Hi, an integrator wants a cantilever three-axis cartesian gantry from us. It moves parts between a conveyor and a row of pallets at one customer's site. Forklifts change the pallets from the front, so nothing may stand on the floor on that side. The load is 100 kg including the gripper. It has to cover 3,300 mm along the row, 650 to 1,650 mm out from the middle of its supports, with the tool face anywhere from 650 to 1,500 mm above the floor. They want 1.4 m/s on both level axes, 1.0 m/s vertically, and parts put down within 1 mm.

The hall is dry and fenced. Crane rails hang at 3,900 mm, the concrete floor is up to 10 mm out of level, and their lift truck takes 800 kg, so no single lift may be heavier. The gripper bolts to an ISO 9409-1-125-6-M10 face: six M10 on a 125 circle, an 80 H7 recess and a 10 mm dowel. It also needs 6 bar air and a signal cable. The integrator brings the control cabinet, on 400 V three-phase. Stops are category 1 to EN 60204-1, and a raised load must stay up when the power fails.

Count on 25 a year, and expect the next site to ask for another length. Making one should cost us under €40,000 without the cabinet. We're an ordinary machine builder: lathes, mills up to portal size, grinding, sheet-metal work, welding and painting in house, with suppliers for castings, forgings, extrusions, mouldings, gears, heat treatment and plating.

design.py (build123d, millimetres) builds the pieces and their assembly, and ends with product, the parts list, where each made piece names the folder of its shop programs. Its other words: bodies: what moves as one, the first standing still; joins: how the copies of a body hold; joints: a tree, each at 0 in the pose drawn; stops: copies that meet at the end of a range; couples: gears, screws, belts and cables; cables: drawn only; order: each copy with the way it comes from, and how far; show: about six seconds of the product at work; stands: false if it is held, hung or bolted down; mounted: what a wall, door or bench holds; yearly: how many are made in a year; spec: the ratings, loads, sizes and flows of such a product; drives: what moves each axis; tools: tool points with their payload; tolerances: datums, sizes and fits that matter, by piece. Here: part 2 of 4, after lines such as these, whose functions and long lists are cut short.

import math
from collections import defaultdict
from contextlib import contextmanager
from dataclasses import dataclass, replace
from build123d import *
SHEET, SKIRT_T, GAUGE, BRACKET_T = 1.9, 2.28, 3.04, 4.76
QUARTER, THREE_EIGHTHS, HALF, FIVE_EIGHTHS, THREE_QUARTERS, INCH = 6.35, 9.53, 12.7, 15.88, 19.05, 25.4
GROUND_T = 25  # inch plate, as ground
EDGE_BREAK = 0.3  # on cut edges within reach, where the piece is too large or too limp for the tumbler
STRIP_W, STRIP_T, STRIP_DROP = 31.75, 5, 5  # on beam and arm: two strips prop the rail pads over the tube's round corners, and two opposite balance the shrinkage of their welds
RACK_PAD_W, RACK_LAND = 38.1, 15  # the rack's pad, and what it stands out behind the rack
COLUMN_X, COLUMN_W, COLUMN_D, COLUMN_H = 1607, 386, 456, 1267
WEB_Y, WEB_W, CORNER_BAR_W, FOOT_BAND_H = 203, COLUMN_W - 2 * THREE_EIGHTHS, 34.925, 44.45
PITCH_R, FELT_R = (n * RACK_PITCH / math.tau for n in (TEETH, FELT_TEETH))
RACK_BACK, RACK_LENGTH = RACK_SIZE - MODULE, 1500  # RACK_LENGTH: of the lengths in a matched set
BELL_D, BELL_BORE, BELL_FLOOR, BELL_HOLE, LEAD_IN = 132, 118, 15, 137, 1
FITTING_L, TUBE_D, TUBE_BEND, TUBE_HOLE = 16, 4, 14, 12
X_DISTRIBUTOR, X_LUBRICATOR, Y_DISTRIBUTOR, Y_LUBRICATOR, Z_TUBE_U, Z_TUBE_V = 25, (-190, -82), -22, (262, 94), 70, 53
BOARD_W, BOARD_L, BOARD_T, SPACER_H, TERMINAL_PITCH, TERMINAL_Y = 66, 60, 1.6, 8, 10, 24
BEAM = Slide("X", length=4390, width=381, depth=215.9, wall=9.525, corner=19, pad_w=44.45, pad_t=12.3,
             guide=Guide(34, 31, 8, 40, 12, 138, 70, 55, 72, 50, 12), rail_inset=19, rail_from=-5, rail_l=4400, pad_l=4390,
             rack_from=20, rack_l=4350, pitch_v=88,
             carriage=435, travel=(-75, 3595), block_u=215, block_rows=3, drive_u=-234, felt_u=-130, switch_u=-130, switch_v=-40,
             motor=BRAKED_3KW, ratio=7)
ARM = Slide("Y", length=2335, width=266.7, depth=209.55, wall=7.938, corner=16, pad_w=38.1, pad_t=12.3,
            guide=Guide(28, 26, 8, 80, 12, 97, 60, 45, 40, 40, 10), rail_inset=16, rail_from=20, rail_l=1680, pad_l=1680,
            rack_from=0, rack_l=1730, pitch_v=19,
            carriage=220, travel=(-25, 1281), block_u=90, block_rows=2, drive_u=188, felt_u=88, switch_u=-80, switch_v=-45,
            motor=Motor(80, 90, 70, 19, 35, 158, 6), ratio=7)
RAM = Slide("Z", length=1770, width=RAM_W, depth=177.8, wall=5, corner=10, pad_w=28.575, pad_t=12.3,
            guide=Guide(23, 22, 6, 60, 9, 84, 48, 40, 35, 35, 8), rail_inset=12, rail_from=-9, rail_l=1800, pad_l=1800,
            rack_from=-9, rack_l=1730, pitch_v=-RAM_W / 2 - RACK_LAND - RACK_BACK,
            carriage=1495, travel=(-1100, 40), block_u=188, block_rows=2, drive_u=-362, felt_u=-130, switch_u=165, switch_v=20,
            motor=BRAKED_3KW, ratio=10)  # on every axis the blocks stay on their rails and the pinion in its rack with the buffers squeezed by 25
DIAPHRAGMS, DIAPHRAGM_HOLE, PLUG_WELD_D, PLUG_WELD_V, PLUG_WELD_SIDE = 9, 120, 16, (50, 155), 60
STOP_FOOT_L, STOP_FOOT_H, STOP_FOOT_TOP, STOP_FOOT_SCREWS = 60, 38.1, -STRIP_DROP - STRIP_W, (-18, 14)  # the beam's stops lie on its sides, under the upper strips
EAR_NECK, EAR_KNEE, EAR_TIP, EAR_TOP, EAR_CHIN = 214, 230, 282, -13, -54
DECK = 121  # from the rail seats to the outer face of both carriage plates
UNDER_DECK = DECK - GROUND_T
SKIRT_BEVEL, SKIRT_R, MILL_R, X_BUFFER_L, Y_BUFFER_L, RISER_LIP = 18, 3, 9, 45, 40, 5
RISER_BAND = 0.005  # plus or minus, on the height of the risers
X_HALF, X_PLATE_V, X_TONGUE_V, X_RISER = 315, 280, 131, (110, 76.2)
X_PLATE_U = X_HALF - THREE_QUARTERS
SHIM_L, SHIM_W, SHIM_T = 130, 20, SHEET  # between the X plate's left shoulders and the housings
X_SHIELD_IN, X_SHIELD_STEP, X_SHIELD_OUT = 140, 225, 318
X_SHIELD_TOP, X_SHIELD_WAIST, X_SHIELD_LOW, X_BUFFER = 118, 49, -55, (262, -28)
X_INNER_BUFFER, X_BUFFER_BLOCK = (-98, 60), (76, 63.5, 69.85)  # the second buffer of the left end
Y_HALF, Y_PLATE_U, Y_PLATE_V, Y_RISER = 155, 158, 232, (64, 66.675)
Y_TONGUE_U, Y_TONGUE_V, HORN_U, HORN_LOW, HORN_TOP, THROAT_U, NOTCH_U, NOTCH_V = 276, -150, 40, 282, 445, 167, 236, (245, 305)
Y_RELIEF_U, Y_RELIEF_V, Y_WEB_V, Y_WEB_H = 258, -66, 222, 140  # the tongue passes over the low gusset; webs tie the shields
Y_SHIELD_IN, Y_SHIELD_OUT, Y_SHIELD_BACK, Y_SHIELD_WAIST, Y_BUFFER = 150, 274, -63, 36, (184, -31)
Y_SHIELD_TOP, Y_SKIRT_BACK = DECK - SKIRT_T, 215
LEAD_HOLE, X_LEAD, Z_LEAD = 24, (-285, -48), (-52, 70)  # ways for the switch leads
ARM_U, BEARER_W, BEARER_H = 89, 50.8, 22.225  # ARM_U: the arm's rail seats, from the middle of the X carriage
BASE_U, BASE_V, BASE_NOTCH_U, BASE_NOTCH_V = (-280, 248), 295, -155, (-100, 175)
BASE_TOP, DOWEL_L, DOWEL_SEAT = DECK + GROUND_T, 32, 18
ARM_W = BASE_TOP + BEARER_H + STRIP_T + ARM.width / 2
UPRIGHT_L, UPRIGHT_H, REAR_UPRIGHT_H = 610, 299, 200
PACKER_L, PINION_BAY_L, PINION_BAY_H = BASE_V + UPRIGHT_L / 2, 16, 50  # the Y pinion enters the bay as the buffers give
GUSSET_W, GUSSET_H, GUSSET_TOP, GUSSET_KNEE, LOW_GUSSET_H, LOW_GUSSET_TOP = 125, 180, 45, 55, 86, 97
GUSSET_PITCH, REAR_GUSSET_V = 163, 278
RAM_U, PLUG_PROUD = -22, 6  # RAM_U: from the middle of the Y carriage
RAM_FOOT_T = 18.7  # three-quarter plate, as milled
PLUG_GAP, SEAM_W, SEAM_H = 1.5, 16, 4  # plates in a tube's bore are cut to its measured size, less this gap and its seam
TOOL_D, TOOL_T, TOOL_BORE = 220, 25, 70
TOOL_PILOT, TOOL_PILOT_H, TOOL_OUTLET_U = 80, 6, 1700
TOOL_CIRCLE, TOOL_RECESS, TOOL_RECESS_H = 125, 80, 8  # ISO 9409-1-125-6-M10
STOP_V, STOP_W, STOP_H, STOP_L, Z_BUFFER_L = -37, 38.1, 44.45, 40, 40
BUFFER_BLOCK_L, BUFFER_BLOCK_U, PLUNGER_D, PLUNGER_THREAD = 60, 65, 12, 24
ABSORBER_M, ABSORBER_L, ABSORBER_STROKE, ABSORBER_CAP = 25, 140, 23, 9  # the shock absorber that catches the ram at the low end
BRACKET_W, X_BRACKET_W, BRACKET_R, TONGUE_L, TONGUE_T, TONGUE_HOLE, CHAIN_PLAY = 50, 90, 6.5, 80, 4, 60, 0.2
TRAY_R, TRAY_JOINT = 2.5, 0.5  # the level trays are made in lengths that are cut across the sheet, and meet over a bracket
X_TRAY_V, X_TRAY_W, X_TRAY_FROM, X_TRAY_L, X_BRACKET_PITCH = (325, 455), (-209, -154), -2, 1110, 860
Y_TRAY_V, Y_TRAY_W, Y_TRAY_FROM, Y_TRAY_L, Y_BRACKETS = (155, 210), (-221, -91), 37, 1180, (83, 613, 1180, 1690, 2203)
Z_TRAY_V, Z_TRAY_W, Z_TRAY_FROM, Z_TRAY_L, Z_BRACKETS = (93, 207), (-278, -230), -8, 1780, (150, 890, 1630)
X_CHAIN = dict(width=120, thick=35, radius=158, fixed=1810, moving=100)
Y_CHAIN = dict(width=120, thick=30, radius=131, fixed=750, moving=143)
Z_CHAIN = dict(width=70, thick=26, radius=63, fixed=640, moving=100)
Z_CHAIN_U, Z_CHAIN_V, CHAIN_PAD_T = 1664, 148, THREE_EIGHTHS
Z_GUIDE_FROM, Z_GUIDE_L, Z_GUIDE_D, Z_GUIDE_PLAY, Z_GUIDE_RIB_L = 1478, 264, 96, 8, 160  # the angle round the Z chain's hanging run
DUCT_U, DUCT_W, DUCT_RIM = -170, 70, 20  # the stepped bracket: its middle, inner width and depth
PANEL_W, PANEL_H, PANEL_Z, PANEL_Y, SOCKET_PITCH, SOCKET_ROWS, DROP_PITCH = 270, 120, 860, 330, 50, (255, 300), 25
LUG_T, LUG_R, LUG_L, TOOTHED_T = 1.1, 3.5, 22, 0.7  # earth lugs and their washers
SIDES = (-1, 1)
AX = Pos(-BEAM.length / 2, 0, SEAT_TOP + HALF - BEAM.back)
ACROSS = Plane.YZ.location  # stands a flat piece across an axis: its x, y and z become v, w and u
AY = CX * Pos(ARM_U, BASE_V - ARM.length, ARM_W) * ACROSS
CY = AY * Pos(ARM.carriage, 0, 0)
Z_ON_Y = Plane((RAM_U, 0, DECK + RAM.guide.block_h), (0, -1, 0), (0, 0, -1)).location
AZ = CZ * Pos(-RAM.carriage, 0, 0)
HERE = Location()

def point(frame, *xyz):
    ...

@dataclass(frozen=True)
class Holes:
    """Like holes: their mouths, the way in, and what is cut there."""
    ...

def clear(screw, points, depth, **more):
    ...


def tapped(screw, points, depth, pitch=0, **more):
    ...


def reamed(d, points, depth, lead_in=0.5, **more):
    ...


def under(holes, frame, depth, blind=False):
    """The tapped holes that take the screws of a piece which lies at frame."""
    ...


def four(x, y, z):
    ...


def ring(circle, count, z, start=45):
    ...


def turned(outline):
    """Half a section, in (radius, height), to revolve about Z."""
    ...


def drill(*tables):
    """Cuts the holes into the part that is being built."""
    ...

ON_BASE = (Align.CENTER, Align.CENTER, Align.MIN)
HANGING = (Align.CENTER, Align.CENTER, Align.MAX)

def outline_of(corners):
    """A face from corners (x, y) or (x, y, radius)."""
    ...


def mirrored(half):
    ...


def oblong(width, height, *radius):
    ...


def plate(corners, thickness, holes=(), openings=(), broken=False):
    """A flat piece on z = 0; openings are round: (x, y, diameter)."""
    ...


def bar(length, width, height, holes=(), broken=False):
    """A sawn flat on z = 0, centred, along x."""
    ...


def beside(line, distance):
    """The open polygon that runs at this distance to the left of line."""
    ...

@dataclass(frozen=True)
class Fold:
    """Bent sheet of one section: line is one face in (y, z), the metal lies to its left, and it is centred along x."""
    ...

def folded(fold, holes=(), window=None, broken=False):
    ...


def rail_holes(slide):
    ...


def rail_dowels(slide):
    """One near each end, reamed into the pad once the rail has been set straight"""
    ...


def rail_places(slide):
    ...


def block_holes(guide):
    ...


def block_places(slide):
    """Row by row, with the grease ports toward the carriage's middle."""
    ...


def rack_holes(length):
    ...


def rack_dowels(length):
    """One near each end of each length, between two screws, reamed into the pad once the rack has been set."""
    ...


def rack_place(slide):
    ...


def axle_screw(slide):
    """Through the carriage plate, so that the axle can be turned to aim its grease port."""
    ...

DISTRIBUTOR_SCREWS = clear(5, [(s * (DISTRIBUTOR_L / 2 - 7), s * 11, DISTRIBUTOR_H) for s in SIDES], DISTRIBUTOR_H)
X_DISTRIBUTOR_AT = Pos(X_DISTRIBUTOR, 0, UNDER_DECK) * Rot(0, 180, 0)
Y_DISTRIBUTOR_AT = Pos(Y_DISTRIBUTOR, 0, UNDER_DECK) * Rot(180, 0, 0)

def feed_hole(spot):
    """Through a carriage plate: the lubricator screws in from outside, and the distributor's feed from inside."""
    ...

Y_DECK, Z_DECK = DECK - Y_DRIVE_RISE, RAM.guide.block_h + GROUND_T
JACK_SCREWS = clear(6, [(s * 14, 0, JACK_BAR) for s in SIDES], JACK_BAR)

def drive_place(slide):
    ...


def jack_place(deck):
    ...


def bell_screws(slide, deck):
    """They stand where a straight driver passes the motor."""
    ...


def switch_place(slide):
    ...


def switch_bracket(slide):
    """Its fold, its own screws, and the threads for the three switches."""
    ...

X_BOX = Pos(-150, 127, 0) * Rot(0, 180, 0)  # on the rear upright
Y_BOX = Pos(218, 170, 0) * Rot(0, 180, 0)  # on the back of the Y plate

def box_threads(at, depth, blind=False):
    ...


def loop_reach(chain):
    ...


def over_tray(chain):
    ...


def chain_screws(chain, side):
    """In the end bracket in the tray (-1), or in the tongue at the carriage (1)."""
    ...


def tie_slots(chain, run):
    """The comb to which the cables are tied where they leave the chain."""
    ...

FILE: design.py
def make_chain_end(chain):
    """The chain's fixed part: the end bracket that takes its last link."""
    inner, floor = chain["width"] / 2 + CHAIN_PLAY, -over_tray(chain)
    outer, top = inner + 2.5, floor + chain["thick"]
    with BuildPart() as piece:
        extrude(Plane.YZ.offset(chain["fixed"] - 40) * outline_of(mirrored([(outer, floor, TRAY_R), (outer, top), (inner, top), (inner, floor + TONGUE_T)])), 40 + TONGUE_L)
        extrude(tie_slots(chain, chain["fixed"]), floor, mode=Mode.SUBTRACT)
        drill(chain_screws(chain, -1))
    return piece.part


X_TRAY = Fold([(X_TRAY_V[0], X_TRAY_W[1]), (X_TRAY_V[0], X_TRAY_W[0]), (X_TRAY_V[1], X_TRAY_W[0]), (X_TRAY_V[1], X_TRAY_W[1])], SHEET, TRAY_R, X_TRAY_L)
Y_TRAY = Fold([(Y_TRAY_V[1], Y_TRAY_W[1]), (Y_TRAY_V[0], Y_TRAY_W[1]), (Y_TRAY_V[0], Y_TRAY_W[0]), (Y_TRAY_V[1], Y_TRAY_W[0])], SHEET, TRAY_R, Y_TRAY_L)
Z_TRAY = Fold([(Z_TRAY_V[0], Z_TRAY_W[1]), (Z_TRAY_V[0], Z_TRAY_W[0]), (Z_TRAY_V[1], Z_TRAY_W[0]), (Z_TRAY_V[1], Z_TRAY_W[1])], GAUGE, 3, Z_TRAY_L)
X_TRAY_AT = [Pos(X_TRAY_FROM + X_TRAY_L / 2 + k * (X_TRAY_L + TRAY_JOINT), 0, 0) for k in range(4)]
Y_TRAY_AT = [Pos(Y_TRAY_FROM + Y_TRAY_L / 2 + k * (Y_TRAY_L + TRAY_JOINT), 0, 0) for k in range(2)]
Z_TRAY_AT = Pos(Z_TRAY_FROM + Z_TRAY_L / 2, 0, 0)
X_BRACKET_AT = [[tray * Pos((X_TRAY_L + TRAY_JOINT) / 2 + k * X_BRACKET_PITCH, 0, 0) for k in (-1, 0, 1)] for tray in X_TRAY_AT[::2]]
Y_BRACKET_AT = [Pos(Y_TRAY_FROM + u, 0, 0) for u in Y_BRACKETS]
Z_BRACKET_AT = [Pos(Z_TRAY_FROM + u, 0, 0) for u in Z_BRACKETS]
X_CHAIN_AT = X_BRACKET_AT[0][2] * Pos(-X_CHAIN["fixed"] - TONGUE_HOLE, sum(X_TRAY_V) / 2, X_TRAY_W[0] + SHEET + over_tray(X_CHAIN))
Y_CHAIN_AT = Y_BRACKET_AT[1] * Pos(-Y_CHAIN["fixed"] - TONGUE_HOLE, Y_TRAY_V[0] + SHEET + over_tray(Y_CHAIN), sum(Y_TRAY_W) / 2) * Rot(-90, 0, 0)
Z_CHAIN_AT = Pos(Z_CHAIN_U, Z_CHAIN_V, Z_TRAY_W[0] + GAUGE + CHAIN_PAD_T + over_tray(Z_CHAIN)) * Rot(0, 0, 180)


def chain_passes(chain, at):
    """The holes in a tray through which the screws of the chain's fixed end reach a bracket."""
    holes = under(chain_screws(chain, -1), at, SHEET)
    return clear(5, holes.points, SHEET, along=holes.along)


X_SHELF = X_TRAY_W[0] - QUARTER
X_BRACKET = Fold([(BEAM.width / 2, -120), (BEAM.width / 2, X_SHELF + 36), (BEAM.width / 2 + 36, X_SHELF), (X_TRAY_V[1], X_SHELF)], QUARTER, BRACKET_R, X_BRACKET_W)
Y_BRACKET = Fold([(Y_TRAY_V[0] - QUARTER, Y_TRAY_W[1]), (Y_TRAY_V[0] - QUARTER, ARM.back), (70, ARM.back)], QUARTER, BRACKET_R, BRACKET_W)
Z_BRACKET = Fold([(Z_TRAY_V[0], Z_TRAY_W[0] + 10), (Z_TRAY_V[0], RAM.back), (40, RAM.back)], QUARTER, BRACKET_R, BRACKET_W)
X_BRACKET_SCREWS = clear(6, [(s * 30, BEAM.width / 2 + QUARTER, -135) for s in SIDES], QUARTER, along=(0, -1, 0))
Y_BRACKET_SCREWS = clear(6, [(s * 13, 85, ARM.back - QUARTER) for s in SIDES], QUARTER, along=(0, 0, 1))
Z_BRACKET_SCREWS = clear(5, [(s * 13, 53, RAM.back - QUARTER) for s in SIDES], QUARTER, along=(0, 0, 1))
X_TRAY_HOLES = chain_passes(X_CHAIN, X_TRAY_AT[1].inverse() * X_CHAIN_AT)
Y_TRAY_HOLES = chain_passes(Y_CHAIN, Y_TRAY_AT[0].inverse() * Y_CHAIN_AT)
CHAIN_PAD_AT = Pos(Z_CHAIN["fixed"] + TONGUE_L / 2, 0, -over_tray(Z_CHAIN) - CHAIN_PAD_T)
CHAIN_PAD_THREADS = under(chain_screws(Z_CHAIN, -1), CHAIN_PAD_AT.inverse(), CHAIN_PAD_T)
RAM_ENTRY = tapped(20, [(u, 65, RAM.back) for u in (810, 760)], RAM.wall, 1.5, along=(0, 0, 1))  # the tool cable and the air hose go in here
Z_TRAY_EXITS = Holes([(u - Z_TRAY_AT.position.X, Z_TRAY_V[0], Z_TRAY_W[0] + 26) for u, _, _ in RAM_ENTRY.points], 16, GAUGE, along=(0, 1, 0))
X_BRACKET_THREADS = under(X_TRAY_HOLES, X_BRACKET_AT[0][2].inverse() * X_TRAY_AT[1], QUARTER)
Y_BRACKET_THREADS = under(Y_TRAY_HOLES, Y_BRACKET_AT[1].inverse() * Y_TRAY_AT[0], QUARTER)
X_TRAY_WINDOW = (Pos(COLUMN_X - (AX * X_TRAY_AT[-1]).position.X - 10, sum(X_TRAY_V) / 2, X_TRAY_W[0]), 290, 113, 6)  # the cables come up here
Y_TRAY_WINDOW = (Pos(Y_TRAY_L / 2 - 36, Y_TRAY_V[0], sum(Y_TRAY_W) / 2) * Rot(-90, 0, 0), 40, 113, 6)  # and here
X_CHAIN_ARM = Fold([(REAR_GUSSET_V + FIVE_EIGHTHS / 2, BASE_TOP + 70), (REAR_GUSSET_V + FIVE_EIGHTHS / 2, X_CHAIN_AT.position.Z + loop_reach(X_CHAIN)),
                    (X_TRAY_V[1] - 5, X_CHAIN_AT.position.Z + loop_reach(X_CHAIN))], QUARTER, BRACKET_R, BRACKET_W)
X_CHAIN_ARM_AT = Pos(X_CHAIN_AT.position.X + X_CHAIN["moving"] + TONGUE_HOLE, 0, 0)
X_CHAIN_ARM_THREADS = under(chain_screws(X_CHAIN, 1), X_CHAIN_ARM_AT.inverse() * X_CHAIN_AT, QUARTER)
PANEL = Fold([(WEB_Y, 45), (WEB_Y, 0), (PANEL_Y, 0)], QUARTER, BRACKET_R, PANEL_W)  # a floor with the sockets, and its like as a roof with the glands
PANEL_HOLES = tapped(20, [((k // 2 - 2) * SOCKET_PITCH, SOCKET_ROWS[k % 2], 0) for k in range(10)], QUARTER, 1.5, along=(0, 0, 1))
PANEL_EARTH = tapped(6, [(11 - PANEL_W / 2, sum(SOCKET_ROWS) / 2, 0)], QUARTER, along=(0, 0, 1))
BEAM_EARTH = tapped(6, [(BEAM.length / 2 + COLUMN_X - PANEL_EARTH.points[0][0], BEAM.width / 2, -110)], BEAM.wall, along=(0, -1, 0))
POST_L, POST_X = PANEL_Y + 1 - WEB_Y, 1.5 * SOCKET_PITCH
PANEL_COVER = Fold(mirrored([(-PANEL_W / 2 - 0.5, 0.5), (-PANEL_W / 2 - 0.5, POST_L)]), 1.52, 1.5, PANEL_H)
PANEL_COVER_SCREWS = clear(5, [(0, s * POST_X, POST_L + PANEL_COVER.thickness) for s in SIDES], PANEL_COVER.thickness)
POST_THREAD = tapped(5, [(0, 0, POST_L)], 12, blind=True)


def make_x_tray():
    return folded(X_TRAY, broken=True)


def make_x_anchor_tray():
    return folded(X_TRAY, [X_TRAY_HOLES], broken=True)


def make_x_feed_tray():
    return folded(X_TRAY, window=X_TRAY_WINDOW, broken=True)


def make_y_tray():
    return folded(Y_TRAY, [Y_TRAY_HOLES], broken=True)


def make_y_feed_tray():
    return folded(Y_TRAY, window=Y_TRAY_WINDOW, broken=True)


def make_z_tray():
    return folded(Z_TRAY, [Z_TRAY_EXITS], broken=True)


def make_chain_pad():
    return plate(oblong(TONGUE_L, Z_CHAIN["width"], 3), CHAIN_PAD_T, [CHAIN_PAD_THREADS])


def make_edge_trim(window):
    """Lines the window in a tray's floor."""
    _, length, width, radius = window
    with BuildPart() as piece:
        for z, lip, height in ((-2, 0.8, 2), (0, 0, SHEET), (SHEET, 4, 2)):
            extrude(Pos(0, 0, z) * outline_of(oblong(length + 2 * lip, width + 2 * lip, radius + lip)), height)
        extrude(outline_of(oblong(length - 4, width - 4, radius - 2)), 10, both=True, mode=Mode.SUBTRACT)
    return piece.part


def make_earth_lug():
    """The palm lies on z = 0, and the barrel points along +x."""
    with BuildPart() as piece:
        with BuildSketch():
            with Locations((4, 0)):
                SlotOverall(20, 12)
            Circle(3.2, mode=Mode.SUBTRACT)
        extrude(amount=LUG_T)
        with BuildSketch(Plane.YZ.offset(10)):
            with Locations((0, LUG_R)):
                Circle(LUG_R)
                Circle(2.25, mode=Mode.SUBTRACT)
        extrude(amount=LUG_L - 10)
    return piece.part


def make_x_tray_bracket():
    return folded(X_BRACKET, [X_BRACKET_SCREWS, X_BRACKET_THREADS])


def make_y_tray_bracket():
    return folded(Y_BRACKET, [Y_BRACKET_SCREWS, Y_BRACKET_THREADS])


def make_z_tray_bracket():
    return folded(Z_BRACKET, [Z_BRACKET_SCREWS])


def make_x_chain_arm():
    return folded(X_CHAIN_ARM, [X_CHAIN_ARM_THREADS])


def make_connector_panel():
    return folded(PANEL, [PANEL_HOLES, PANEL_EARTH])


def make_panel_cover():
    return folded(PANEL_COVER, [PANEL_COVER_SCREWS], broken=True)


def make_panel_post():
    with BuildPart() as piece:
        Cylinder(HALF / 2, POST_L, align=ON_BASE)
        drill(POST_THREAD)
    return piece.part


# ---------------------------------------------------------------- the stepped bracket: a cable duct from the Y chain to the Z chain, in (v, w) of the arm
DUCT_TOP, DUCT_SHELF, DUCT_STEP, DUCT_HOOK = Y_CHAIN_AT.position.Y + loop_reach(Y_CHAIN), 302, 211, -222
DUCT_TAIL, DUCT_NECK, DUCT_KNEE, DUCT_LEG, DUCT_BEVEL = -204, -75, -49, 178, 27
DUCT_LINE = [(DUCT_HOOK, DECK), (DUCT_HOOK, DUCT_LEG), (DUCT_STEP, DUCT_LEG), (DUCT_STEP, DECK), (DUCT_SHELF - DUCT_BEVEL, DECK),
             (DUCT_SHELF, DECK - DUCT_BEVEL), (DUCT_SHELF, DUCT_KNEE), (DUCT_TOP, DUCT_NECK), (DUCT_TOP, DUCT_TAIL)]
DUCT_LIP = tuple(Vector(DUCT_LINE[6]) * 0.25 + Vector(DUCT_LINE[7]) * 0.75)[:2]
LOWER_WEB = Fold([(DUCT_HOOK + 40, DECK + GAUGE), (DUCT_HOOK, DECK + GAUGE), *DUCT_LINE[1:3]], GAUGE, 3, DUCT_W)
UPPER_WEB = Fold([(DUCT_STEP, DUCT_LEG + GAUGE), *DUCT_LINE[3:7], DUCT_LIP], GAUGE, 3, DUCT_W)
DUCT_SCREW_X = HALF / 2 - Y_HALF - DUCT_U
LOWER_WEB_SCREW = clear(6, [(DUCT_SCREW_X, DUCT_HOOK + 28, DECK + GAUGE)], GAUGE)
LOWER_WEB_ACCESS = Holes([(DUCT_SCREW_X, DUCT_HOOK + 28, DUCT_LEG + GAUGE)], 14, GAUGE)
UPPER_WEB_SCREW = clear(6, [(DUCT_SCREW_X, Y_PLATE_V + 11, DECK + GAUGE)], GAUGE)
STAY_W, STAY_D, STAY_H = 10, 19.05, DUCT_SHELF - Y_SHIELD_OUT - SKIRT_T  # a spacer under the shelf takes the chain's pull
STAY_SCREW = clear(6, [(DUCT_SCREW_X, DUCT_SHELF + GAUGE, STAY_W)], GAUGE, along=(0, -1, 0))
STAY_HOLE = clear(6, [(0, 0, STAY_H)], STAY_H)
DUCT_AT = Pos(DUCT_U, 0, 0)
CHAIN_PLATE_L = 96
CHAIN_PLATE_AT = Pos(0, DUCT_TOP, sum(Y_TRAY_W) / 2) * Rot(-90, 0, 0)
CHAIN_PLATE_THREADS = under(chain_screws(Y_CHAIN, 1), (CY * DUCT_AT * CHAIN_PLATE_AT).inverse() * AY * Y_CHAIN_AT, QUARTER)
Z_GUIDE_AT = Pos(Z_GUIDE_FROM + Z_GUIDE_L / 2, Z_CHAIN_V, Z_CHAIN_AT.position.Z + loop_reach(Z_CHAIN))  # in (u, v, w) of the ram
Z_GUIDE_WALL = Z_CHAIN["width"] / 2 + Z_GUIDE_PLAY
Z_GUIDE = Fold([(-Z_CHAIN["width"] / 2, 0), (Z_GUIDE_WALL, 0), (Z_GUIDE_WALL, -Z_GUIDE_D)], BRACKET_T, BRACKET_R, Z_GUIDE_L)
Z_GUIDE_THREADS = under(chain_screws(Z_CHAIN, 1), Z_GUIDE_AT.inverse() * Z_CHAIN_AT, BRACKET_T)
DUCT_ACCESS = point((AZ * Z_GUIDE_AT).inverse() * CY * DUCT_AT, *LOWER_WEB_ACCESS.points[0])
Z_GUIDE_ACCESS = replace(LOWER_WEB_ACCESS, points=[(DUCT_ACCESS.X, DUCT_ACCESS.Y, BRACKET_T)], depth=BRACKET_T)  # for the driver
Z_GUIDE_RIB_H = DUCT_ACCESS.Z - BRACKET_T
Z_GUIDE_RIB_AT = Z_GUIDE_AT * Pos(0, BRACKET_T / 2, BRACKET_T + Z_GUIDE_RIB_H / 2) * Rot(90, 0, 0)


def make_duct_cheek():
    return plate(DUCT_LINE + beside(DUCT_LINE, DUCT_RIM)[::-1], GAUGE, broken=True)


def make_duct_lower_web():
    return folded(LOWER_WEB, [LOWER_WEB_SCREW, LOWER_WEB_ACCESS])


def make_duct_upper_web():
    return folded(UPPER_WEB, [UPPER_WEB_SCREW, STAY_SCREW])


def make_duct_stay():
    with BuildPart() as piece:
        Cylinder(STAY_D / 2, STAY_H, align=ON_BASE)
        drill(STAY_HOLE)
    return piece.part


def make_chain_plate():
    return plate(oblong(DUCT_W, CHAIN_PLATE_L), QUARTER, [CHAIN_PLATE_THREADS])


def make_z_chain_guide():
    """Takes the chain's end on the carriage, and keeps its hanging run from swinging out from the ram as Y starts and stops."""
    return folded(Z_GUIDE, [Z_GUIDE_THREADS, Z_GUIDE_ACCESS])


def make_z_guide_rib():
    return plate(oblong(Z_GUIDE_RIB_L, Z_GUIDE_RIB_H), BRACKET_T)


# ================================================================ beam, arm and ram
RAM_MIDDLE = RAM.back + RAM.depth / 2
TOOL_AT = Pos(RAM.length + PLUG_PROUD, 0, RAM_MIDDLE) * ACROSS
RAM_FOOT_AT = TOOL_AT * Pos(0, 0, -RAM_FOOT_T)
RAM_TOP_AT = Pos(-PLUG_PROUD, 0, RAM_MIDDLE) * ACROSS
UPPER_STOP_AT, LOWER_STOP_AT = (Pos(RAM.carriage + end + BUFFER_BLOCK_U + s * (BUFFER_BLOCK_L / 2 + Z_BUFFER_L + STOP_L / 2), STOP_V, -RAM.pad_t) for s, end in zip(SIDES, RAM.travel))
TOOL_OUTLETS = tapped(20, [(TOOL_OUTLET_U, -RAM.width / 2, RAM_MIDDLE + s * 30) for s in SIDES], RAM.wall, 1.5, along=(0, 1, 0))  # clear above the tool
DIAPHRAGM_U = [BEAM.length / 2 + COLUMN_X * (2 * k / (DIAPHRAGMS - 1) - 1) for k in range(DIAPHRAGMS)]
BEAM_MIDDLE = BEAM.back + BEAM.depth / 2
BEAM_STOPS = ((1, -1), (1, 1), (-1, 1))  # end and side of each
STOP_SCREWS = clear(10, [(x, 0, THREE_QUARTERS) for x in STOP_FOOT_SCREWS], THREE_QUARTERS)
STOP_FOOT_AT = [Plane((BEAM.length / 2 + end * (BEAM.length - STOP_FOOT_L) / 2, side * BEAM.width / 2, STOP_FOOT_TOP - STOP_FOOT_H / 2), (end, 0, 0), (0, side, 0)).location for end, side in BEAM_STOPS]
STOP_EAR_AT = [Plane((BEAM.length / 2 + end * BEAM.length / 2 + (end - side) * THREE_QUARTERS / 2, 0, 0), (0, side, 0), (side, 0, 0)).location for end, side in BEAM_STOPS]
PLUG_WELDS = [Holes([(u, v, -BEAM.pad_t) for u in DIAPHRAGM_U for v in (-PLUG_WELD_V[1], BEAM.pitch_v + RACK_BACK, PLUG_WELD_V[1])], PLUG_WELD_D, BEAM.wall, lead_in=LEAD_IN),
              Holes([(u, s * v, BEAM.back) for u in DIAPHRAGM_U for v in PLUG_WELD_V for s in SIDES], PLUG_WELD_D, BEAM.wall, along=(0, 0, 1), lead_in=LEAD_IN),
              Holes([(u, BEAM.width / 2, BEAM_MIDDLE + s * PLUG_WELD_SIDE) for u in DIAPHRAGM_U for s in SIDES], PLUG_WELD_D, BEAM.wall, along=(0, -1, 0), lead_in=LEAD_IN)]


@dataclass(frozen=True)
class Pad:
    """One bright flat under the whole of a rail or rack. The pads lie clamped face down on a level table while the tube is stitch welded to them.
    The weldment is stress relieved, and all its seats are then milled from end to end in one setting on the portal mill.
    Rails and rack are set to a straightedge and pinned."""
    length: float
    width: float
    height: float
    holes: list
    places: list


def seat_holes(slide, screws, dowels, at):
    """The threads and pin holes in a pad for the rail or rack that lies at this place on it."""
    return [under(screws, at, slide.pad_t), reamed(dowels.d, [point(at, u, v, 0) for u, v, _ in dowels.points], slide.pad_t)]


def rail_pad(slide):
    spots = [Pos(slide.rail_from + slide.rail_l / 2, s * (slide.width - slide.pad_w) / 2, -slide.pad_t) * Rot(0, 0, 90 + 90 * s) for s in SIDES]
    holes = seat_holes(slide, rail_holes(slide), rail_dowels(slide), spots[0].inverse() * rail_places(slide)[0])
    return Pad(slide.pad_l, slide.pad_w, slide.pad_t, holes, spots[1:] if slide is RAM else spots)


def rack_pad(slide):
    """On the ram it stands out beside the tube, and is wide enough to carry the nearer rail too."""
    length, width = (slide.pad_l, RACK_PAD_W + slide.pad_w) if slide is RAM else (slide.rack_l, RACK_PAD_W)
    spot = Pos(slide.rack_from + length / 2, slide.pitch_v + RACK_BACK + RACK_LAND - RACK_PAD_W + width / 2, -slide.pad_t)
    holes = seat_holes(slide, rack_holes(slide.rack_l), rack_dowels(slide.rack_l), spot.inverse() * rack_place(slide))
    if slide is RAM:
        holes += seat_holes(slide, rail_holes(slide), rail_dowels(slide), spot.inverse() * rail_places(slide)[0])
    return Pad(length, width, slide.pad_t, holes, [spot])


def tube_holes(slide):
    """The pads' threads run on through the wall where it lies under them, since they are drilled after welding."""
    screws, brackets = {"X": (X_BRACKET_SCREWS, sum(X_BRACKET_AT, [])), "Y": (Y_BRACKET_SCREWS, Y_BRACKET_AT), "Z": (Z_BRACKET_SCREWS, Z_BRACKET_AT)}[slide.name]
    seated = [(rail_holes(slide), at) for at in rail_places(slide)] + [(rack_holes(slide.rack_l), rack_place(slide))] * (slide is not RAM)
    holes = [under(h, at * Pos(0, 0, -slide.pad_t), slide.wall + 2) for h, at in seated] + [under(screws, at, slide.wall) for at in brackets]
    return holes + {"X": [BEAM_EARTH, *[under(STOP_SCREWS, at, BEAM.wall) for at in STOP_FOOT_AT]], "Y": [], "Z": [RAM_ENTRY, TOOL_OUTLETS]}[slide.name]


def make_tube(slide):
    with BuildPart() as piece:
        with BuildSketch(Plane.YZ):
            with Locations((0, slide.back + slide.depth / 2)):
                RectangleRounded(slide.width, slide.depth, slide.corner)
                RectangleRounded(slide.width - 2 * slide.wall, slide.depth - 2 * slide.wall, slide.corner - slide.wall, mode=Mode.SUBTRACT)
        extrude(amount=slide.length)
        chamfer(piece.faces().filter_by(Axis.X).edges(), EDGE_BREAK)
        drill(*tube_holes(slide), *PLUG_WELDS * (slide is BEAM))
    return piece.part


def make_pad(pad):
    return bar(pad.length, pad.width, pad.height, pad.holes, broken=True)


def make_edge_strip(slide):
    return bar(slide.length, STRIP_T, STRIP_W)


def bore_outline(slide):
    """A plate in a tube's bore lies on the wall with the seam, and clears the other three."""
    floor, x, r = slide.depth / 2 - slide.wall, slide.width / 2 - slide.wall - PLUG_GAP, slide.corner - slide.wall + 2
    return mirrored([(SEAM_W / 2 - SEAM_H, SEAM_H - floor), (SEAM_W / 2, -floor), (x, -floor, r), (x, floor - PLUG_GAP, r)])

def ear(root, buffer):
    """The leaning lug that a buffer strikes, from its low root to its high one."""
    v, w = buffer
    return [(root, w - 48), (v - 12, w - 36, 25), (v + 25, w - 12, 18), (v + 25, w + 25, 18), (v - 14, w + 21, 20), (root, w + 4)]


def end_side(slide, top, buffer=None):
    """One side of an end plate, which follows the tube and its strips."""
    side, strip = slide.width / 2, slide.width / 2 + STRIP_T
    lug = ear(strip, buffer) if buffer else [(strip, -STRIP_W - STRIP_DROP)]
    return [(strip, slide.back), (strip, slide.back + STRIP_W), (side, slide.back + STRIP_W), (side, lug[0][1]), *lug, (strip, top)]


def make_beam_end_plate():
    """A thin cap over the tube, its strips and its pads."""
    return plate(mirrored(end_side(BEAM, -STRIP_DROP)), BRACKET_T, broken=True)


def make_beam_tail_plate():
    """In place of a front stop, the left end has an upstand between the rails"""
    (v, w), half, side = X_INNER_BUFFER, X_BUFFER_BLOCK[1] / 2, end_side(BEAM, -STRIP_DROP)
    upstand = [(v + 3 * half, -STRIP_DROP, 10), (v + half, w + half, 20), (v - half, w + half, 20), (v - half, -STRIP_DROP, 5)]
    return plate(side + upstand + [(-v, w) for v, w in side[::-1]], HALF, broken=True)


def make_stop_ear():
    """A buffer strikes it. It is butt welded right through to the end of its foot, and its root clears the cap."""
    root, low = BEAM.width / 2 + 1, STOP_FOOT_TOP - STOP_FOOT_H
    return plate([(root, low), (EAR_KNEE, low, 25), (EAR_TIP, EAR_CHIN, 25), (EAR_TIP, EAR_TOP, 20), (EAR_KNEE, EAR_TOP, 15), (EAR_NECK, STOP_FOOT_TOP, 6), (root, STOP_FOOT_TOP)], THREE_QUARTERS)


def make_stop_foot():
    return bar(STOP_FOOT_L, STOP_FOOT_H, THREE_QUARTERS, [STOP_SCREWS])


def make_diaphragm():
    """Carried down the bore on a mandrel through its opening, and plug welded from outside"""
    return plate(bore_outline(BEAM), QUARTER, openings=[(0, 0, DIAPHRAGM_HOLE)])


ARM_END_SCREWS = clear(10, four(95, 65, 0), FIVE_EIGHTHS, along=(0, 0, 1), countersunk=True).moved(Pos(0, ARM.back + ARM.depth / 2, 0))
ARM_PLUG_THREADS = under(ARM_END_SCREWS, Pos(0, -ARM.back - ARM.depth / 2, -FIVE_EIGHTHS), HALF)


def make_arm_end_plate():
    return plate(mirrored(end_side(ARM, ARM.guide.height - 4, Y_BUFFER)), FIVE_EIGHTHS, [ARM_END_SCREWS], broken=True)


def make_arm_plug():
    return plate(bore_outline(ARM), HALF, [ARM_PLUG_THREADS], [(0, 0, 140)])


def make_arm_root_plate():
    return plate(oblong(ARM.width - 6, ARM.depth - 6, ARM.corner), QUARTER, openings=[(0, -80, 8)])  # with a vent


def make_stop_lug():
    side, under_strip = ARM.width / 2, -STRIP_W - STRIP_DROP - 0.5
    lug = ear(side + STRIP_T, Y_BUFFER)
    return plate([(side, lug[0][1]), *lug, (side + STRIP_T, under_strip), (side, under_strip)], THREE_QUARTERS)


TOOL_SCREWS = clear(12, four(68, 58, TOOL_T), TOOL_T, sink=13)
TOOL_DOWEL = reamed(8, [(0, 68, 0)], 12, along=(0, 0, 1), blind=True)  # with the pilot it lets the flange go on one way only
TOOL_THREADS = tapped(10, ring(TOOL_CIRCLE, 6, TOOL_T, 0), TOOL_T)
TOOL_PIN = reamed(10, ring(TOOL_CIRCLE, 1, TOOL_T, 30), TOOL_T)
RAM_FOOT_HOLES = [under(TOOL_SCREWS, Pos(0, 0, RAM_FOOT_T), RAM_FOOT_T), replace(TOOL_DOWEL.moved(Pos(0, 0, RAM_FOOT_T)), along=(0, 0, -1))]
RAM_FOOT_TOOLING = clear(5, four(40, 62, THREE_QUARTERS), THREE_QUARTERS)
CAP_SCREWS = clear(6, four(68, 62, 0), GAUGE, along=(0, 0, 1))
RAM_TOP_THREADS = [under(CAP_SCREWS, Pos(0, 0, -GAUGE), HALF), tapped(12, [(s * 68, 0, 0) for s in SIDES], HALF, along=(0, 0, 1))]  # M12 for lifting eyes


def make_ram_foot():
    """Bored as a loose piece, and centred by its bore in the welding jig; its face is then milled square to the rail seats."""
    r = TOOL_PILOT / 2
    with BuildPart() as piece:
        extrude(outline_of(bore_outline(RAM)), RAM_FOOT_T)
        revolve(turned([(0, 0), (r, 0), (r, RAM_FOOT_T - LEAD_IN), (r + LEAD_IN, RAM_FOOT_T), (0, RAM_FOOT_T)]), mode=Mode.SUBTRACT)
        drill(*RAM_FOOT_HOLES, RAM_FOOT_TOOLING)
    return piece.part


def make_ram_top():
    return plate(bore_outline(RAM), HALF, RAM_TOP_THREADS, [(0, 0, 100)])  # hand hole


def make_ram_cap():
    return plate(oblong(RAM.width, RAM.depth - 2, RAM.corner), GAUGE, [CAP_SCREWS])


PILOT_R = (TOOL_PILOT - 0.04) / 2
TOOL_OUTSIDE = [(PILOT_R - LEAD_IN, -TOOL_PILOT_H), (PILOT_R, LEAD_IN - TOOL_PILOT_H), (PILOT_R, 0),
                (TOOL_D / 2 - LEAD_IN, 0), (TOOL_D / 2, LEAD_IN), (TOOL_D / 2, TOOL_T - LEAD_IN), (TOOL_D / 2 - LEAD_IN, TOOL_T)]
TOOL_INSIDE = [(TOOL_BORE / 2, -TOOL_PILOT_H), (TOOL_BORE / 2, TOOL_T - TOOL_RECESS_H), (TOOL_RECESS / 2, TOOL_T - TOOL_RECESS_H), (TOOL_RECESS / 2, TOOL_T - LEAD_IN), (TOOL_RECESS / 2 + LEAD_IN, TOOL_T)]


def make_tool_flange():
    with BuildPart() as piece:
        revolve(turned(TOOL_OUTSIDE + TOOL_INSIDE[::-1]))
        drill(TOOL_SCREWS, TOOL_DOWEL, TOOL_THREADS, TOOL_PIN)
    return piece.part


ABSORBER_THREAD = tapped(ABSORBER_M, [(-STOP_L / 2, 0, STOP_H - STOP_W / 2)], STOP_L, 1.5, along=(1, 0, 0))
ABSORBER_BODY = ABSORBER_L - ABSORBER_STROKE - ABSORBER_CAP


def make_upper_stop():
    """Carries the shock absorber, whose cap meets the buffer block at the ram's lowest place"""
    return bar(STOP_L, STOP_W, STOP_H, [ABSORBER_THREAD])


def make_shock_absorber():
    r, cap = ABSORBER_M / 2, ABSORBER_CAP - ABSORBER_L
    with BuildPart() as piece:
        revolve(turned([(0, 0), (r - LEAD_IN, 0), (r, -LEAD_IN), (r, LEAD_IN - ABSORBER_BODY), (r - LEAD_IN, -ABSORBER_BODY), (4, -ABSORBER_BODY),
                        (4, cap), (11, cap), (11, LEAD_IN - ABSORBER_L), (11 - LEAD_IN, -ABSORBER_L), (0, -ABSORBER_L)]))
        with BuildSketch():
            RegularPolygon(5, 6, major_radius=False)
        extrude(amount=-6, mode=Mode.SUBTRACT)
    return piece.part


PARKING_HOLE = Holes([(0, 0, STOP_H)], PLUNGER_D + 1, 18, blind=True)
PLUNGER_HOLE = tapped(20, [(LOWER_STOP_AT.position.X - RAM.carriage, STOP_V, Z_DECK)], GROUND_T, 1.5)


def make_lower_stop():
    """The index plunger enters its hole at the ram's home height, and holds the ram while its motor or drive is out"""
    return bar(STOP_L, STOP_W, STOP_H, [PARKING_HOLE])


def make_plunger():
    with BuildPart() as piece:
        revolve(turned([(0, -PLUNGER_THREAD), (10, -PLUNGER_THREAD), (10, 0), (9, 0), (9, 28), (0, 28)]))
        with BuildSketch():
            RegularPolygon(12, 6, major_radius=False)
        extrude(amount=12)
        revolve(turned([(0, -PLUNGER_THREAD), (PLUNGER_D / 2 + 0.03, -PLUNGER_THREAD), (PLUNGER_D / 2 + 0.03, 4), (4.03, 4), (4.03, 28), (0, 28)]), mode=Mode.SUBTRACT)
    return piece.part


def make_plunger_pin():
    """Drawn back, in its rest position."""
    r = PLUNGER_D / 2
    with BuildPart() as piece:
        revolve(turned([(0, -PLUNGER_THREAD), (r - LEAD_IN, -PLUNGER_THREAD), (r, LEAD_IN - PLUNGER_THREAD), (r, 4), (4, 4), (4, 28), (9, 28), (9, 50), (16.5, 56), (16.5, 62), (0, 65)]))
    return piece.part


BUFFER_BLOCK_SCREWS = clear(8, four(9, 10, STOP_H), STOP_H, sink=10)
BUFFER_BLOCK_THREAD = tapped(8, [(BUFFER_BLOCK_L / 2, 0, 24)], 12, along=(-1, 0, 0), blind=True)
BUFFER_BLOCK_AT = Pos(BUFFER_BLOCK_U, STOP_V, RAM.guide.block_h) * Rot(180, 0, 0)


def make_buffer_block():
    return bar(BUFFER_BLOCK_L, STOP_W, STOP_H, [BUFFER_BLOCK_SCREWS, BUFFER_BLOCK_THREAD])


X_BUFFER_BLOCK_AT = Pos(X_BUFFER_BLOCK[0] / 2 - X_HALF, X_INNER_BUFFER[0], UNDER_DECK - X_BUFFER_BLOCK[2])
X_BUFFER_BLOCK_SCREWS = clear(10, four(22, 18, X_BUFFER_BLOCK[2] + GROUND_T), GROUND_T, sink=11, lead_in=EDGE_BREAK)
X_BUFFER_BLOCK_THREADS = [under(X_BUFFER_BLOCK_SCREWS, HERE, 20, blind=True),
                          tapped(10, [(-X_BUFFER_BLOCK[0] / 2, 0, X_INNER_BUFFER[1] - X_BUFFER_BLOCK_AT.position.Z)], 14, along=(1, 0, 0), blind=True)]


def make_x_buffer_block():
    return bar(*X_BUFFER_BLOCK, X_BUFFER_BLOCK_THREADS)


def make_buffer(d, nose, collar, length, stud):
    with BuildPart() as piece:
        revolve(turned([(0, -10), (stud / 2, -10), (stud / 2, 0), (d / 2, 0), (d / 2, collar - 2), (d / 2 - 2, collar), (nose / 2, collar), (nose / 2 - 2, length), (0, length)]))
    return piece.part


# ================================================================ carriages
def riser_holes(slide):
    height = UNDER_DECK - slide.guide.block_h
    return [clear(8, four(slide.guide.holes_u / 2, slide.guide.holes_v / 2, height), height), reamed(8, [(0, 0, height)], height, lead_in=0)]


def riser_size(slide):
    return (*(X_RISER if slide is BEAM else Y_RISER), UNDER_DECK - slide.guide.block_h)


def make_riser(slide):
    """Its lip lies against the block's outer side. The risers of a carriage are ground to height as one set, so that its blocks share the load"""
    (length, width, height), side = riser_size(slide), slide.guide.block_w / 2
    with BuildPart() as piece:
        section = [(-side, 0), (side, 0), (side, -RISER_LIP), (width - side, -RISER_LIP), (width - side, height), (-side, height)]
        extrude(Plane.YZ * outline_of(section), length / 2, both=True)
        drill(*riser_holes(slide))
    return piece.part


def riser_tolerance(slide):
    v = slide.guide.holes_v / 2
    return {"datums": [[0, v, 0]], "features": [{"at": [0, v, riser_size(slide)[2]], "place": RISER_BAND}]}


def riser_dowels(slide):
    """Through the carriage plate into the risers of the datum rail, which is the one on the rack's side."""
    return reamed(8, [point(at, 0, 0, DECK) for at in block_places(slide)[1::2]], GROUND_T)


def block_screws(slide, w, sink):
    """Through a carriage plate, whose far face is at w, into the blocks."""
    return clear(slide.guide.screw, [point(at, x, y, w) for at in block_places(slide) for x, y, _ in block_holes(slide.guide).points], GROUND_T, sink=sink, lead_in=EDGE_BREAK)


def drive_threads(slide, deck):
    """What one axis needs in a carriage plate: for its bell, jack block, felt axle and switch bracket."""
    at = drive_place(slide)
    return [under(bell_screws(slide, deck), at, GROUND_T), under(JACK_SCREWS, at * jack_place(deck), GROUND_T),
            axle_screw(slide), under(switch_bracket(slide)[1], switch_place(slide), GROUND_T)]


def bevelled(out, top, low, *radius):
    """The outer side of a housing, from the top down."""
    return [(*corner, *radius) for corner in ((out - SKIRT_BEVEL, top), (out, top - SKIRT_BEVEL), (out, low + SKIRT_BEVEL), (out - SKIRT_BEVEL, low))]


X_BLOCK_SCREWS, Y_BLOCK_SCREWS, Z_BLOCK_SCREWS = block_screws(BEAM, DECK, 11), block_screws(ARM, DECK, 10), block_screws(RAM, Z_DECK, 7)
PLATE_AT = Pos(0, 0, UNDER_DECK)
IN_PLATE = PLATE_AT.inverse()
X_SHIELD_AT = [Pos(u, 0, 0) * ACROSS for u in (X_PLATE_U, -X_HALF)]
X_SHIELD_SCREWS = clear(10, [(v, UNDER_DECK + 10, THREE_QUARTERS) for v in (165, 210, 255)], THREE_QUARTERS)
X_BUFFER_THREAD = tapped(10, [(*X_BUFFER, THREE_QUARTERS)], THREE_QUARTERS)
X_SHOULDERS = {-1: X_PLATE_U - SHIM_T, 1: X_PLATE_U}
X_END_SCREWS = [clear(10, [(end * X_HALF, s * v, w) for s in SIDES for v, w, _ in X_SHIELD_SCREWS.points], X_HALF - u, along=(-end, 0, 0)) for end, u in X_SHOULDERS.items()]
SHIM_V, SHIM_LEVEL, _ = X_SHIELD_SCREWS.points[1]
SHIM_HOLES = clear(10, [(v - SHIM_V, 0, SHIM_T) for v, _, _ in X_SHIELD_SCREWS.points], SHIM_T)
SHIM_AT = [Pos(-X_PLATE_U, s * SHIM_V, SHIM_LEVEL) * ACROSS for s in SIDES]
X_SKIRT = Fold([(X_PLATE_V + 1, X_SHIELD_TOP), *bevelled(X_SHIELD_OUT, X_SHIELD_TOP, X_SHIELD_LOW), (X_SHIELD_STEP + 25, X_SHIELD_LOW)], SKIRT_T, SKIRT_R, 2 * X_HALF)
BASE_SCREWS = clear(16, [(BEAM.block_u, s * v, GROUND_T) for s in SIDES for v in (37, 125, 200)] + [(-BEAM.block_u, v, GROUND_T) for v in (-240, -200, -160, -120, 200, 240)], GROUND_T, sink=11)
BASE_DOWELS = reamed(12, [(148, s * GUSSET_PITCH, 0) for s in SIDES], DOWEL_L - DOWEL_SEAT + 1, lead_in=0.3, along=(0, 0, 1), blind=True)  # a round pin and a diamond pin
X_PLATE = [(end * u, end * v, *radius) for end, shoulder in X_SHOULDERS.items() for u, v, *radius in
           [(shoulder, -X_PLATE_V), (shoulder, -X_TONGUE_V, MILL_R), (X_HALF, -X_TONGUE_V, 2), (X_HALF, X_TONGUE_V, 2), (shoulder, X_TONGUE_V, MILL_R), (shoulder, X_PLATE_V)]]
X_PLATE_HOLES = ([h.moved(IN_PLATE) for h in [X_BLOCK_SCREWS, riser_dowels(BEAM), *drive_threads(BEAM, DECK), X_BUFFER_BLOCK_SCREWS.moved(X_BUFFER_BLOCK_AT),
                                              feed_hole(X_LUBRICATOR), under(DISTRIBUTOR_SCREWS, X_DISTRIBUTOR_AT, GROUND_T)]]
                 + [under(BASE_SCREWS, Pos(0, 0, GROUND_T), GROUND_T), replace(BASE_DOWELS.moved(Pos(0, 0, GROUND_T)), along=(0, 0, -1), depth=DOWEL_SEAT + 1),
                    Holes([(*X_LEAD, GROUND_T)], LEAD_HOLE, GROUND_T)])
X_TOOLING = clear(5, four(60, 200, GROUND_T), GROUND_T)  # hold this plate and the bracket's foot on the mill
X_PLATE_EDGE_HOLES = [under(h, IN_PLATE, 20, blind=True) for h in X_END_SCREWS]
X_PLATE_OPENINGS = [(*tuple(drive_place(BEAM).position)[:2], BELL_HOLE)]


def make_x_plate():
    return plate(X_PLATE, GROUND_T, [*X_PLATE_HOLES, *X_PLATE_EDGE_HOLES, X_TOOLING], X_PLATE_OPENINGS, broken=True)


def make_x_shield():
    return plate([(X_SHIELD_IN, X_SHIELD_WAIST, 4), (X_SHIELD_STEP, X_SHIELD_WAIST, 10), (X_SHIELD_STEP, X_SHIELD_LOW, 4),
                  *bevelled(X_SHIELD_OUT, X_SHIELD_TOP, X_SHIELD_LOW, SKIRT_R + 1)[::-1], (X_SHIELD_IN, X_SHIELD_TOP, 4)], THREE_QUARTERS, [X_SHIELD_SCREWS, X_BUFFER_THREAD])


def make_x_skirt():
    return folded(X_SKIRT, broken=True)


def make_housing_shim():
    """Its gauge is picked at assembly, to fill what the welded housing leaves beside the plate"""
    return plate(oblong(SHIM_L, SHIM_W, 2), SHIM_T, [SHIM_HOLES])


Y_SKIRT = Fold([(Y_PLATE_V + 1, Y_SHIELD_TOP), *bevelled(Y_SHIELD_OUT, Y_SHIELD_TOP, Y_SHIELD_BACK), (Y_SKIRT_BACK, Y_SHIELD_BACK)], SKIRT_T, SKIRT_R, 2 * Y_HALF)
Y_SHIELD_U = Y_HALF - HALF / 2
Y_SKIRT_SCREWS = clear(6, [(s * Y_SHIELD_U, Y_SHIELD_OUT + SKIRT_T, w) for s in SIDES for w in (-30, -12, 68, 86)], SKIRT_T, along=(0, -1, 0))
Y_SKIRT_STAY = replace(Y_SKIRT_SCREWS, points=[(-Y_SHIELD_U, Y_SHIELD_OUT + SKIRT_T, STAY_W)])
Y_SKIRT_PASS = clear(6, [(-Y_SHIELD_U, UPPER_WEB_SCREW.points[0][1], DECK)], SKIRT_T)
Y_SHIELD_SCREWS = clear(6, [p for v in (170, 215) for p in four(Y_SHIELD_U, v, DECK)], GROUND_T, sink=12, lead_in=EDGE_BREAK)
Y_SHIELD_HALF = [(Y_SHIELD_IN, Y_SHIELD_BACK, 4), *bevelled(Y_SHIELD_OUT, Y_SHIELD_TOP, Y_SHIELD_BACK, SKIRT_R + 1)[::-1], (Y_PLATE_V + 0.5, Y_SHIELD_TOP), (Y_PLATE_V + 0.5, UNDER_DECK)]


def y_shield_holes(side):
    """For the buffer, the plate's screws and the skirt's screws."""
    return [tapped(10, [(side * Y_BUFFER[0], Y_BUFFER[1], HALF)], HALF),
            tapped(6, [(v, UNDER_DECK, HALF / 2) for u, v, _ in Y_SHIELD_SCREWS.points if u > 0 and v * side > 0], 14, along=(0, -1, 0), blind=True),
            tapped(6, [(side * Y_SHIELD_OUT, w, HALF / 2) for u, _, w in Y_SKIRT_SCREWS.points if u > 0], 16, along=(-side, 0, 0), blind=True)]


Y_FRONT_SHIELD_HOLES = y_shield_holes(-1) + y_shield_holes(1) + [tapped(6, [(UPPER_WEB_SCREW.points[0][1], Y_SHIELD_TOP, HALF / 2)], 13, along=(0, -1, 0), blind=True),
                                                                 tapped(6, [(Y_SHIELD_OUT, STAY_W, HALF / 2)], 12, along=(-1, 0, 0), blind=True)]
Y_PLATE = [(-Y_PLATE_U, -Y_PLATE_V, 2), (Y_PLATE_U, -Y_PLATE_V, 2), (Y_PLATE_U, Y_TONGUE_V, MILL_R), (Y_RELIEF_U, Y_TONGUE_V, 30),
           (Y_RELIEF_U, Y_RELIEF_V, MILL_R), (Y_TONGUE_U, Y_RELIEF_V + Y_TONGUE_U - Y_RELIEF_U, MILL_R),
           (Y_TONGUE_U, NOTCH_V[0], 5), (NOTCH_U, NOTCH_V[0], MILL_R), (NOTCH_U, NOTCH_V[1], MILL_R), (Y_TONGUE_U, NOTCH_V[1], 5),
           (Y_TONGUE_U, HORN_TOP, 30), (HORN_U, HORN_TOP, 30), (HORN_U, HORN_LOW, 30), (THROAT_U, HORN_LOW, MILL_R), (THROAT_U, Y_PLATE_V, MILL_R), (-Y_PLATE_U, Y_PLATE_V, 2)]
Y_TOOLING = clear(5, [(-50, -205, GROUND_T), (-22, 190, GROUND_T), (232, -125, GROUND_T), (250, 420, GROUND_T)], GROUND_T)
Z_DATUM_PINS = reamed(8, [(s * RAM.block_u, -RAM.rail_v - RAM.guide.block_w / 2 - 4, RAM.guide.block_h) for s in SIDES], 14, along=(0, 0, 1), blind=True)  # the datum rail's blocks lie against them
Z_TUBE_HOLES = Holes(four(Z_TUBE_U, Z_TUBE_V, GROUND_T), TUBE_HOLE, GROUND_T).moved(Pos(RAM_U, 0, 0))
Y_PLATE_HOLES = ([h.moved(IN_PLATE) for h in [Y_BLOCK_SCREWS, riser_dowels(ARM), Y_SHIELD_SCREWS, *drive_threads(ARM, Y_DECK), under(LOWER_WEB_SCREW, DUCT_AT, GROUND_T),
                                              feed_hole(Y_LUBRICATOR), under(DISTRIBUTOR_SCREWS, Y_DISTRIBUTOR_AT, GROUND_T)]]
                 + [h.moved(IN_PLATE * Z_ON_Y) for h in [Z_BLOCK_SCREWS, Z_DATUM_PINS, PLUNGER_HOLE, *drive_threads(RAM, Z_DECK), under(BUFFER_BLOCK_SCREWS, BUFFER_BLOCK_AT, GROUND_T)]]
                 + [*box_threads(Y_BOX, 10, blind=True), Holes([(*Z_LEAD, GROUND_T)], LEAD_HOLE, GROUND_T), Z_TUBE_HOLES])
Y_PLATE_OPENINGS = [(*tuple(at.position)[:2], BELL_HOLE) for at in (drive_place(ARM), Z_ON_Y * drive_place(RAM))]


def make_y_plate():
    return plate(Y_PLATE, GROUND_T, [*Y_PLATE_HOLES, Y_TOOLING], Y_PLATE_OPENINGS, broken=True)


def make_y_front_shield():
    return plate(mirrored([(Y_SHIELD_IN, Y_SHIELD_WAIST, 6), *Y_SHIELD_HALF]), HALF, Y_FRONT_SHIELD_HOLES, broken=True)


def make_y_rear_shield():
    return plate([*Y_SHIELD_HALF, (Y_SHIELD_IN, UNDER_DECK)], HALF, y_shield_holes(1))


def make_y_shield_web():
    return plate(oblong(2 * (Y_HALF - HALF), Y_WEB_H), QUARTER)


def make_y_skirt():
    return folded(Y_SKIRT, [Y_SKIRT_SCREWS, Y_SKIRT_PASS, Y_SKIRT_STAY], broken=True)


# ================================================================ arm bracket
BASE = [(BASE_U[0], -BASE_V, 5), (BASE_U[1], -BASE_V, 5), (BASE_U[1], BASE_V, 5), (BASE_U[0], BASE_V, 5), (BASE_U[0], BASE_NOTCH_V[1], 5),
        (BASE_NOTCH_U, BASE_NOTCH_V[1], 20), (BASE_NOTCH_U, BASE_NOTCH_V[0], 20), (BASE_U[0], BASE_NOTCH_V[0], 5)]


def make_bracket_foot():
    """Its underside is milled square to the arm's rail seats after welding."""
    return plate(BASE, GROUND_T, [BASE_SCREWS, BASE_DOWELS, X_TOOLING], broken=True)


def make_upright():
    end, pinion = UPRIGHT_L / 2, ARM_W - BASE_TOP + ARM.pitch_v - PITCH_R
    bay = [(-end, pinion + PINION_BAY_H / 2 + PINION_BAY_L), (PINION_BAY_L - end, pinion + PINION_BAY_H / 2, 10), (PINION_BAY_L - end, pinion - PINION_BAY_H / 2, 10), (-end, pinion - PINION_BAY_H / 2 - PINION_BAY_L)]
    return plate([(-end, 0), (end, 0), (end, UPRIGHT_H, 3), (-end, UPRIGHT_H, 3), *bay], INCH, broken=True)


def make_upright_packer():
    return bar(PACKER_L, ARM.pad_w, HALF)


def make_rear_upright():
    return plate(mirrored([(BASE_V, 0), (BASE_V, REAR_UPRIGHT_H, 3)]), HALF, box_threads(X_BOX, HALF), broken=True)


def make_arm_bearer():
    return bar(-ARM.back - 1, BEARER_W, BEARER_H)


def make_gusset(height=GUSSET_H, top=GUSSET_TOP):
    return plate([(8, 0), (GUSSET_W, 0), (GUSSET_W, GUSSET_KNEE, 10), (top, height, 10), (0, height), (0, 8)], FIVE_EIGHTHS)


# ================================================================ standard parts: cap screws 12.9, other screws 10.9, all but the earth screws set with thread locker
HEADS = {"ISO4762": {3: (5.5, 3, 2.5), 5: (8.5, 5, 4), 6: (10, 6, 5), 8: (13, 8, 6), 10: (16, 10, 8), 12: (18, 12, 10), 16: (24, 16, 14)},
         "ISO7380": {4: (7.6, 2.2, 2.5), 5: (9.5, 2.75, 3), 6: (10.5, 3.3, 4), 10: (17.5, 5.5, 6)},
         "ISO10642": {5: (11.2, 0, 3), 10: (22.4, 0, 6), 12: (26.88, 0, 8)}, "ISO4026": {6: (6, 0, 3), 8: (8, 0, 4), 12: (12, 0, 6), 16: (16, 0, 8)}}  # across, high, key


def make_screw(standard, d, length):
    across, high, key = HEADS[standard][d]
    r, rim = d / 2, across / 2
    head = {"ISO4762": [(r, 0), (rim, 0), (rim, 0.9 * high), (rim - 0.1 * high, high)], "ISO7380": [(r, 0), (rim, 0), (rim, 0.15 * high), (0.8 * rim, 0.6 * high), (0.45 * rim, high)],
            "ISO10642": [(r, r - rim), (rim, 0)], "ISO4026": [(r, 0)]}[standard]
    with BuildPart() as piece:
        revolve(turned([(0, -length), (r - 0.4, -length), (r, 0.4 - length), *head, (0, high)]))
        with BuildSketch(Plane.XY.offset(high)):
            RegularPolygon(key / 2, 6, major_radius=False)
        extrude(amount=-0.6 * key, mode=Mode.SUBTRACT)
    return piece.part


def make_pin(d, length, align=ON_BASE):
    with BuildPart() as piece:
        Cylinder(d / 2, length, align=align)
        chamfer(piece.edges().filter_by(GeomType.CIRCLE), 0.8)
    return piece.part


def make_diamond_pin(d, length):
    """The shank is a press fit; the head, above a neck, is a slip fit on two lands, along x only."""
    shank, head, neck = (d + 0.03) / 2, (d - 0.01) / 2, d / 2 - 1.5
    with BuildPart() as piece:
        revolve(turned([(0, 0), (shank - 1, 0), (shank, 1), (shank, DOWEL_SEAT - 1), (neck, DOWEL_SEAT - 1), (neck, DOWEL_SEAT + 1),
                        (head, DOWEL_SEAT + 1), (head, length - 2), (head - 1, length), (0, length)]))
        with BuildSketch(Plane.XY.offset(DOWEL_SEAT)):
            Circle(d)
            Polygon((0.75 * d, 0), (0, 0.42 * d), (-0.75 * d, 0), (0, -0.42 * d), align=None, mode=Mode.SUBTRACT)
        extrude(amount=length, mode=Mode.SUBTRACT)
    return piece.part


def make_nut(d, flats, height):
    with BuildPart() as piece:
        with BuildSketch():
            RegularPolygon(flats / 2, 6, major_radius=False)
            Circle(d / 2, mode=Mode.SUBTRACT)
        extrude(amount=height)
    return piece.part


def make_washer(bore, outside, thickness, mouth=0):
    with BuildPart() as piece:
        revolve(turned([(bore / 2, 0), (outside / 2, 0), (outside / 2, thickness), (bore / 2, thickness)]))
        if mouth:
            Box(outside, mouth, thickness, align=(Align.MIN, Align.CENTER, Align.MIN), mode=Mode.SUBTRACT)
    return piece.part


def make_spacer():
    with BuildPart() as piece:
        add(make_nut(3, 5.5, SPACER_H))
        with Locations((0, 0, 0.8)):
            Cylinder(1.5, 4.8, align=HANGING)
    return piece.part


# ================================================================ assembly: where each copy lies, on which body, and when it goes in
places, bodies, joins, order = defaultdict(list), defaultdict(list), [], []
benches, carriers = [order], ["frame"]


def listed(vector):
    return [round(v, 4) for v in vector]


def lay(name, *spots):
    """Gives copies their places, on the body that is being built, and returns their names."""
    names = [f"{name}-{len(places[name]) + k + 1}" for k in range(len(spots))]
    places[name] += spots
    bodies[carriers[-1]] += names
    return names


def straight(come, travel):
    return {"from": listed(come), "travel": travel}


def put(names, way):
    benches[-1].append({"put": list(names), **way})
    return names
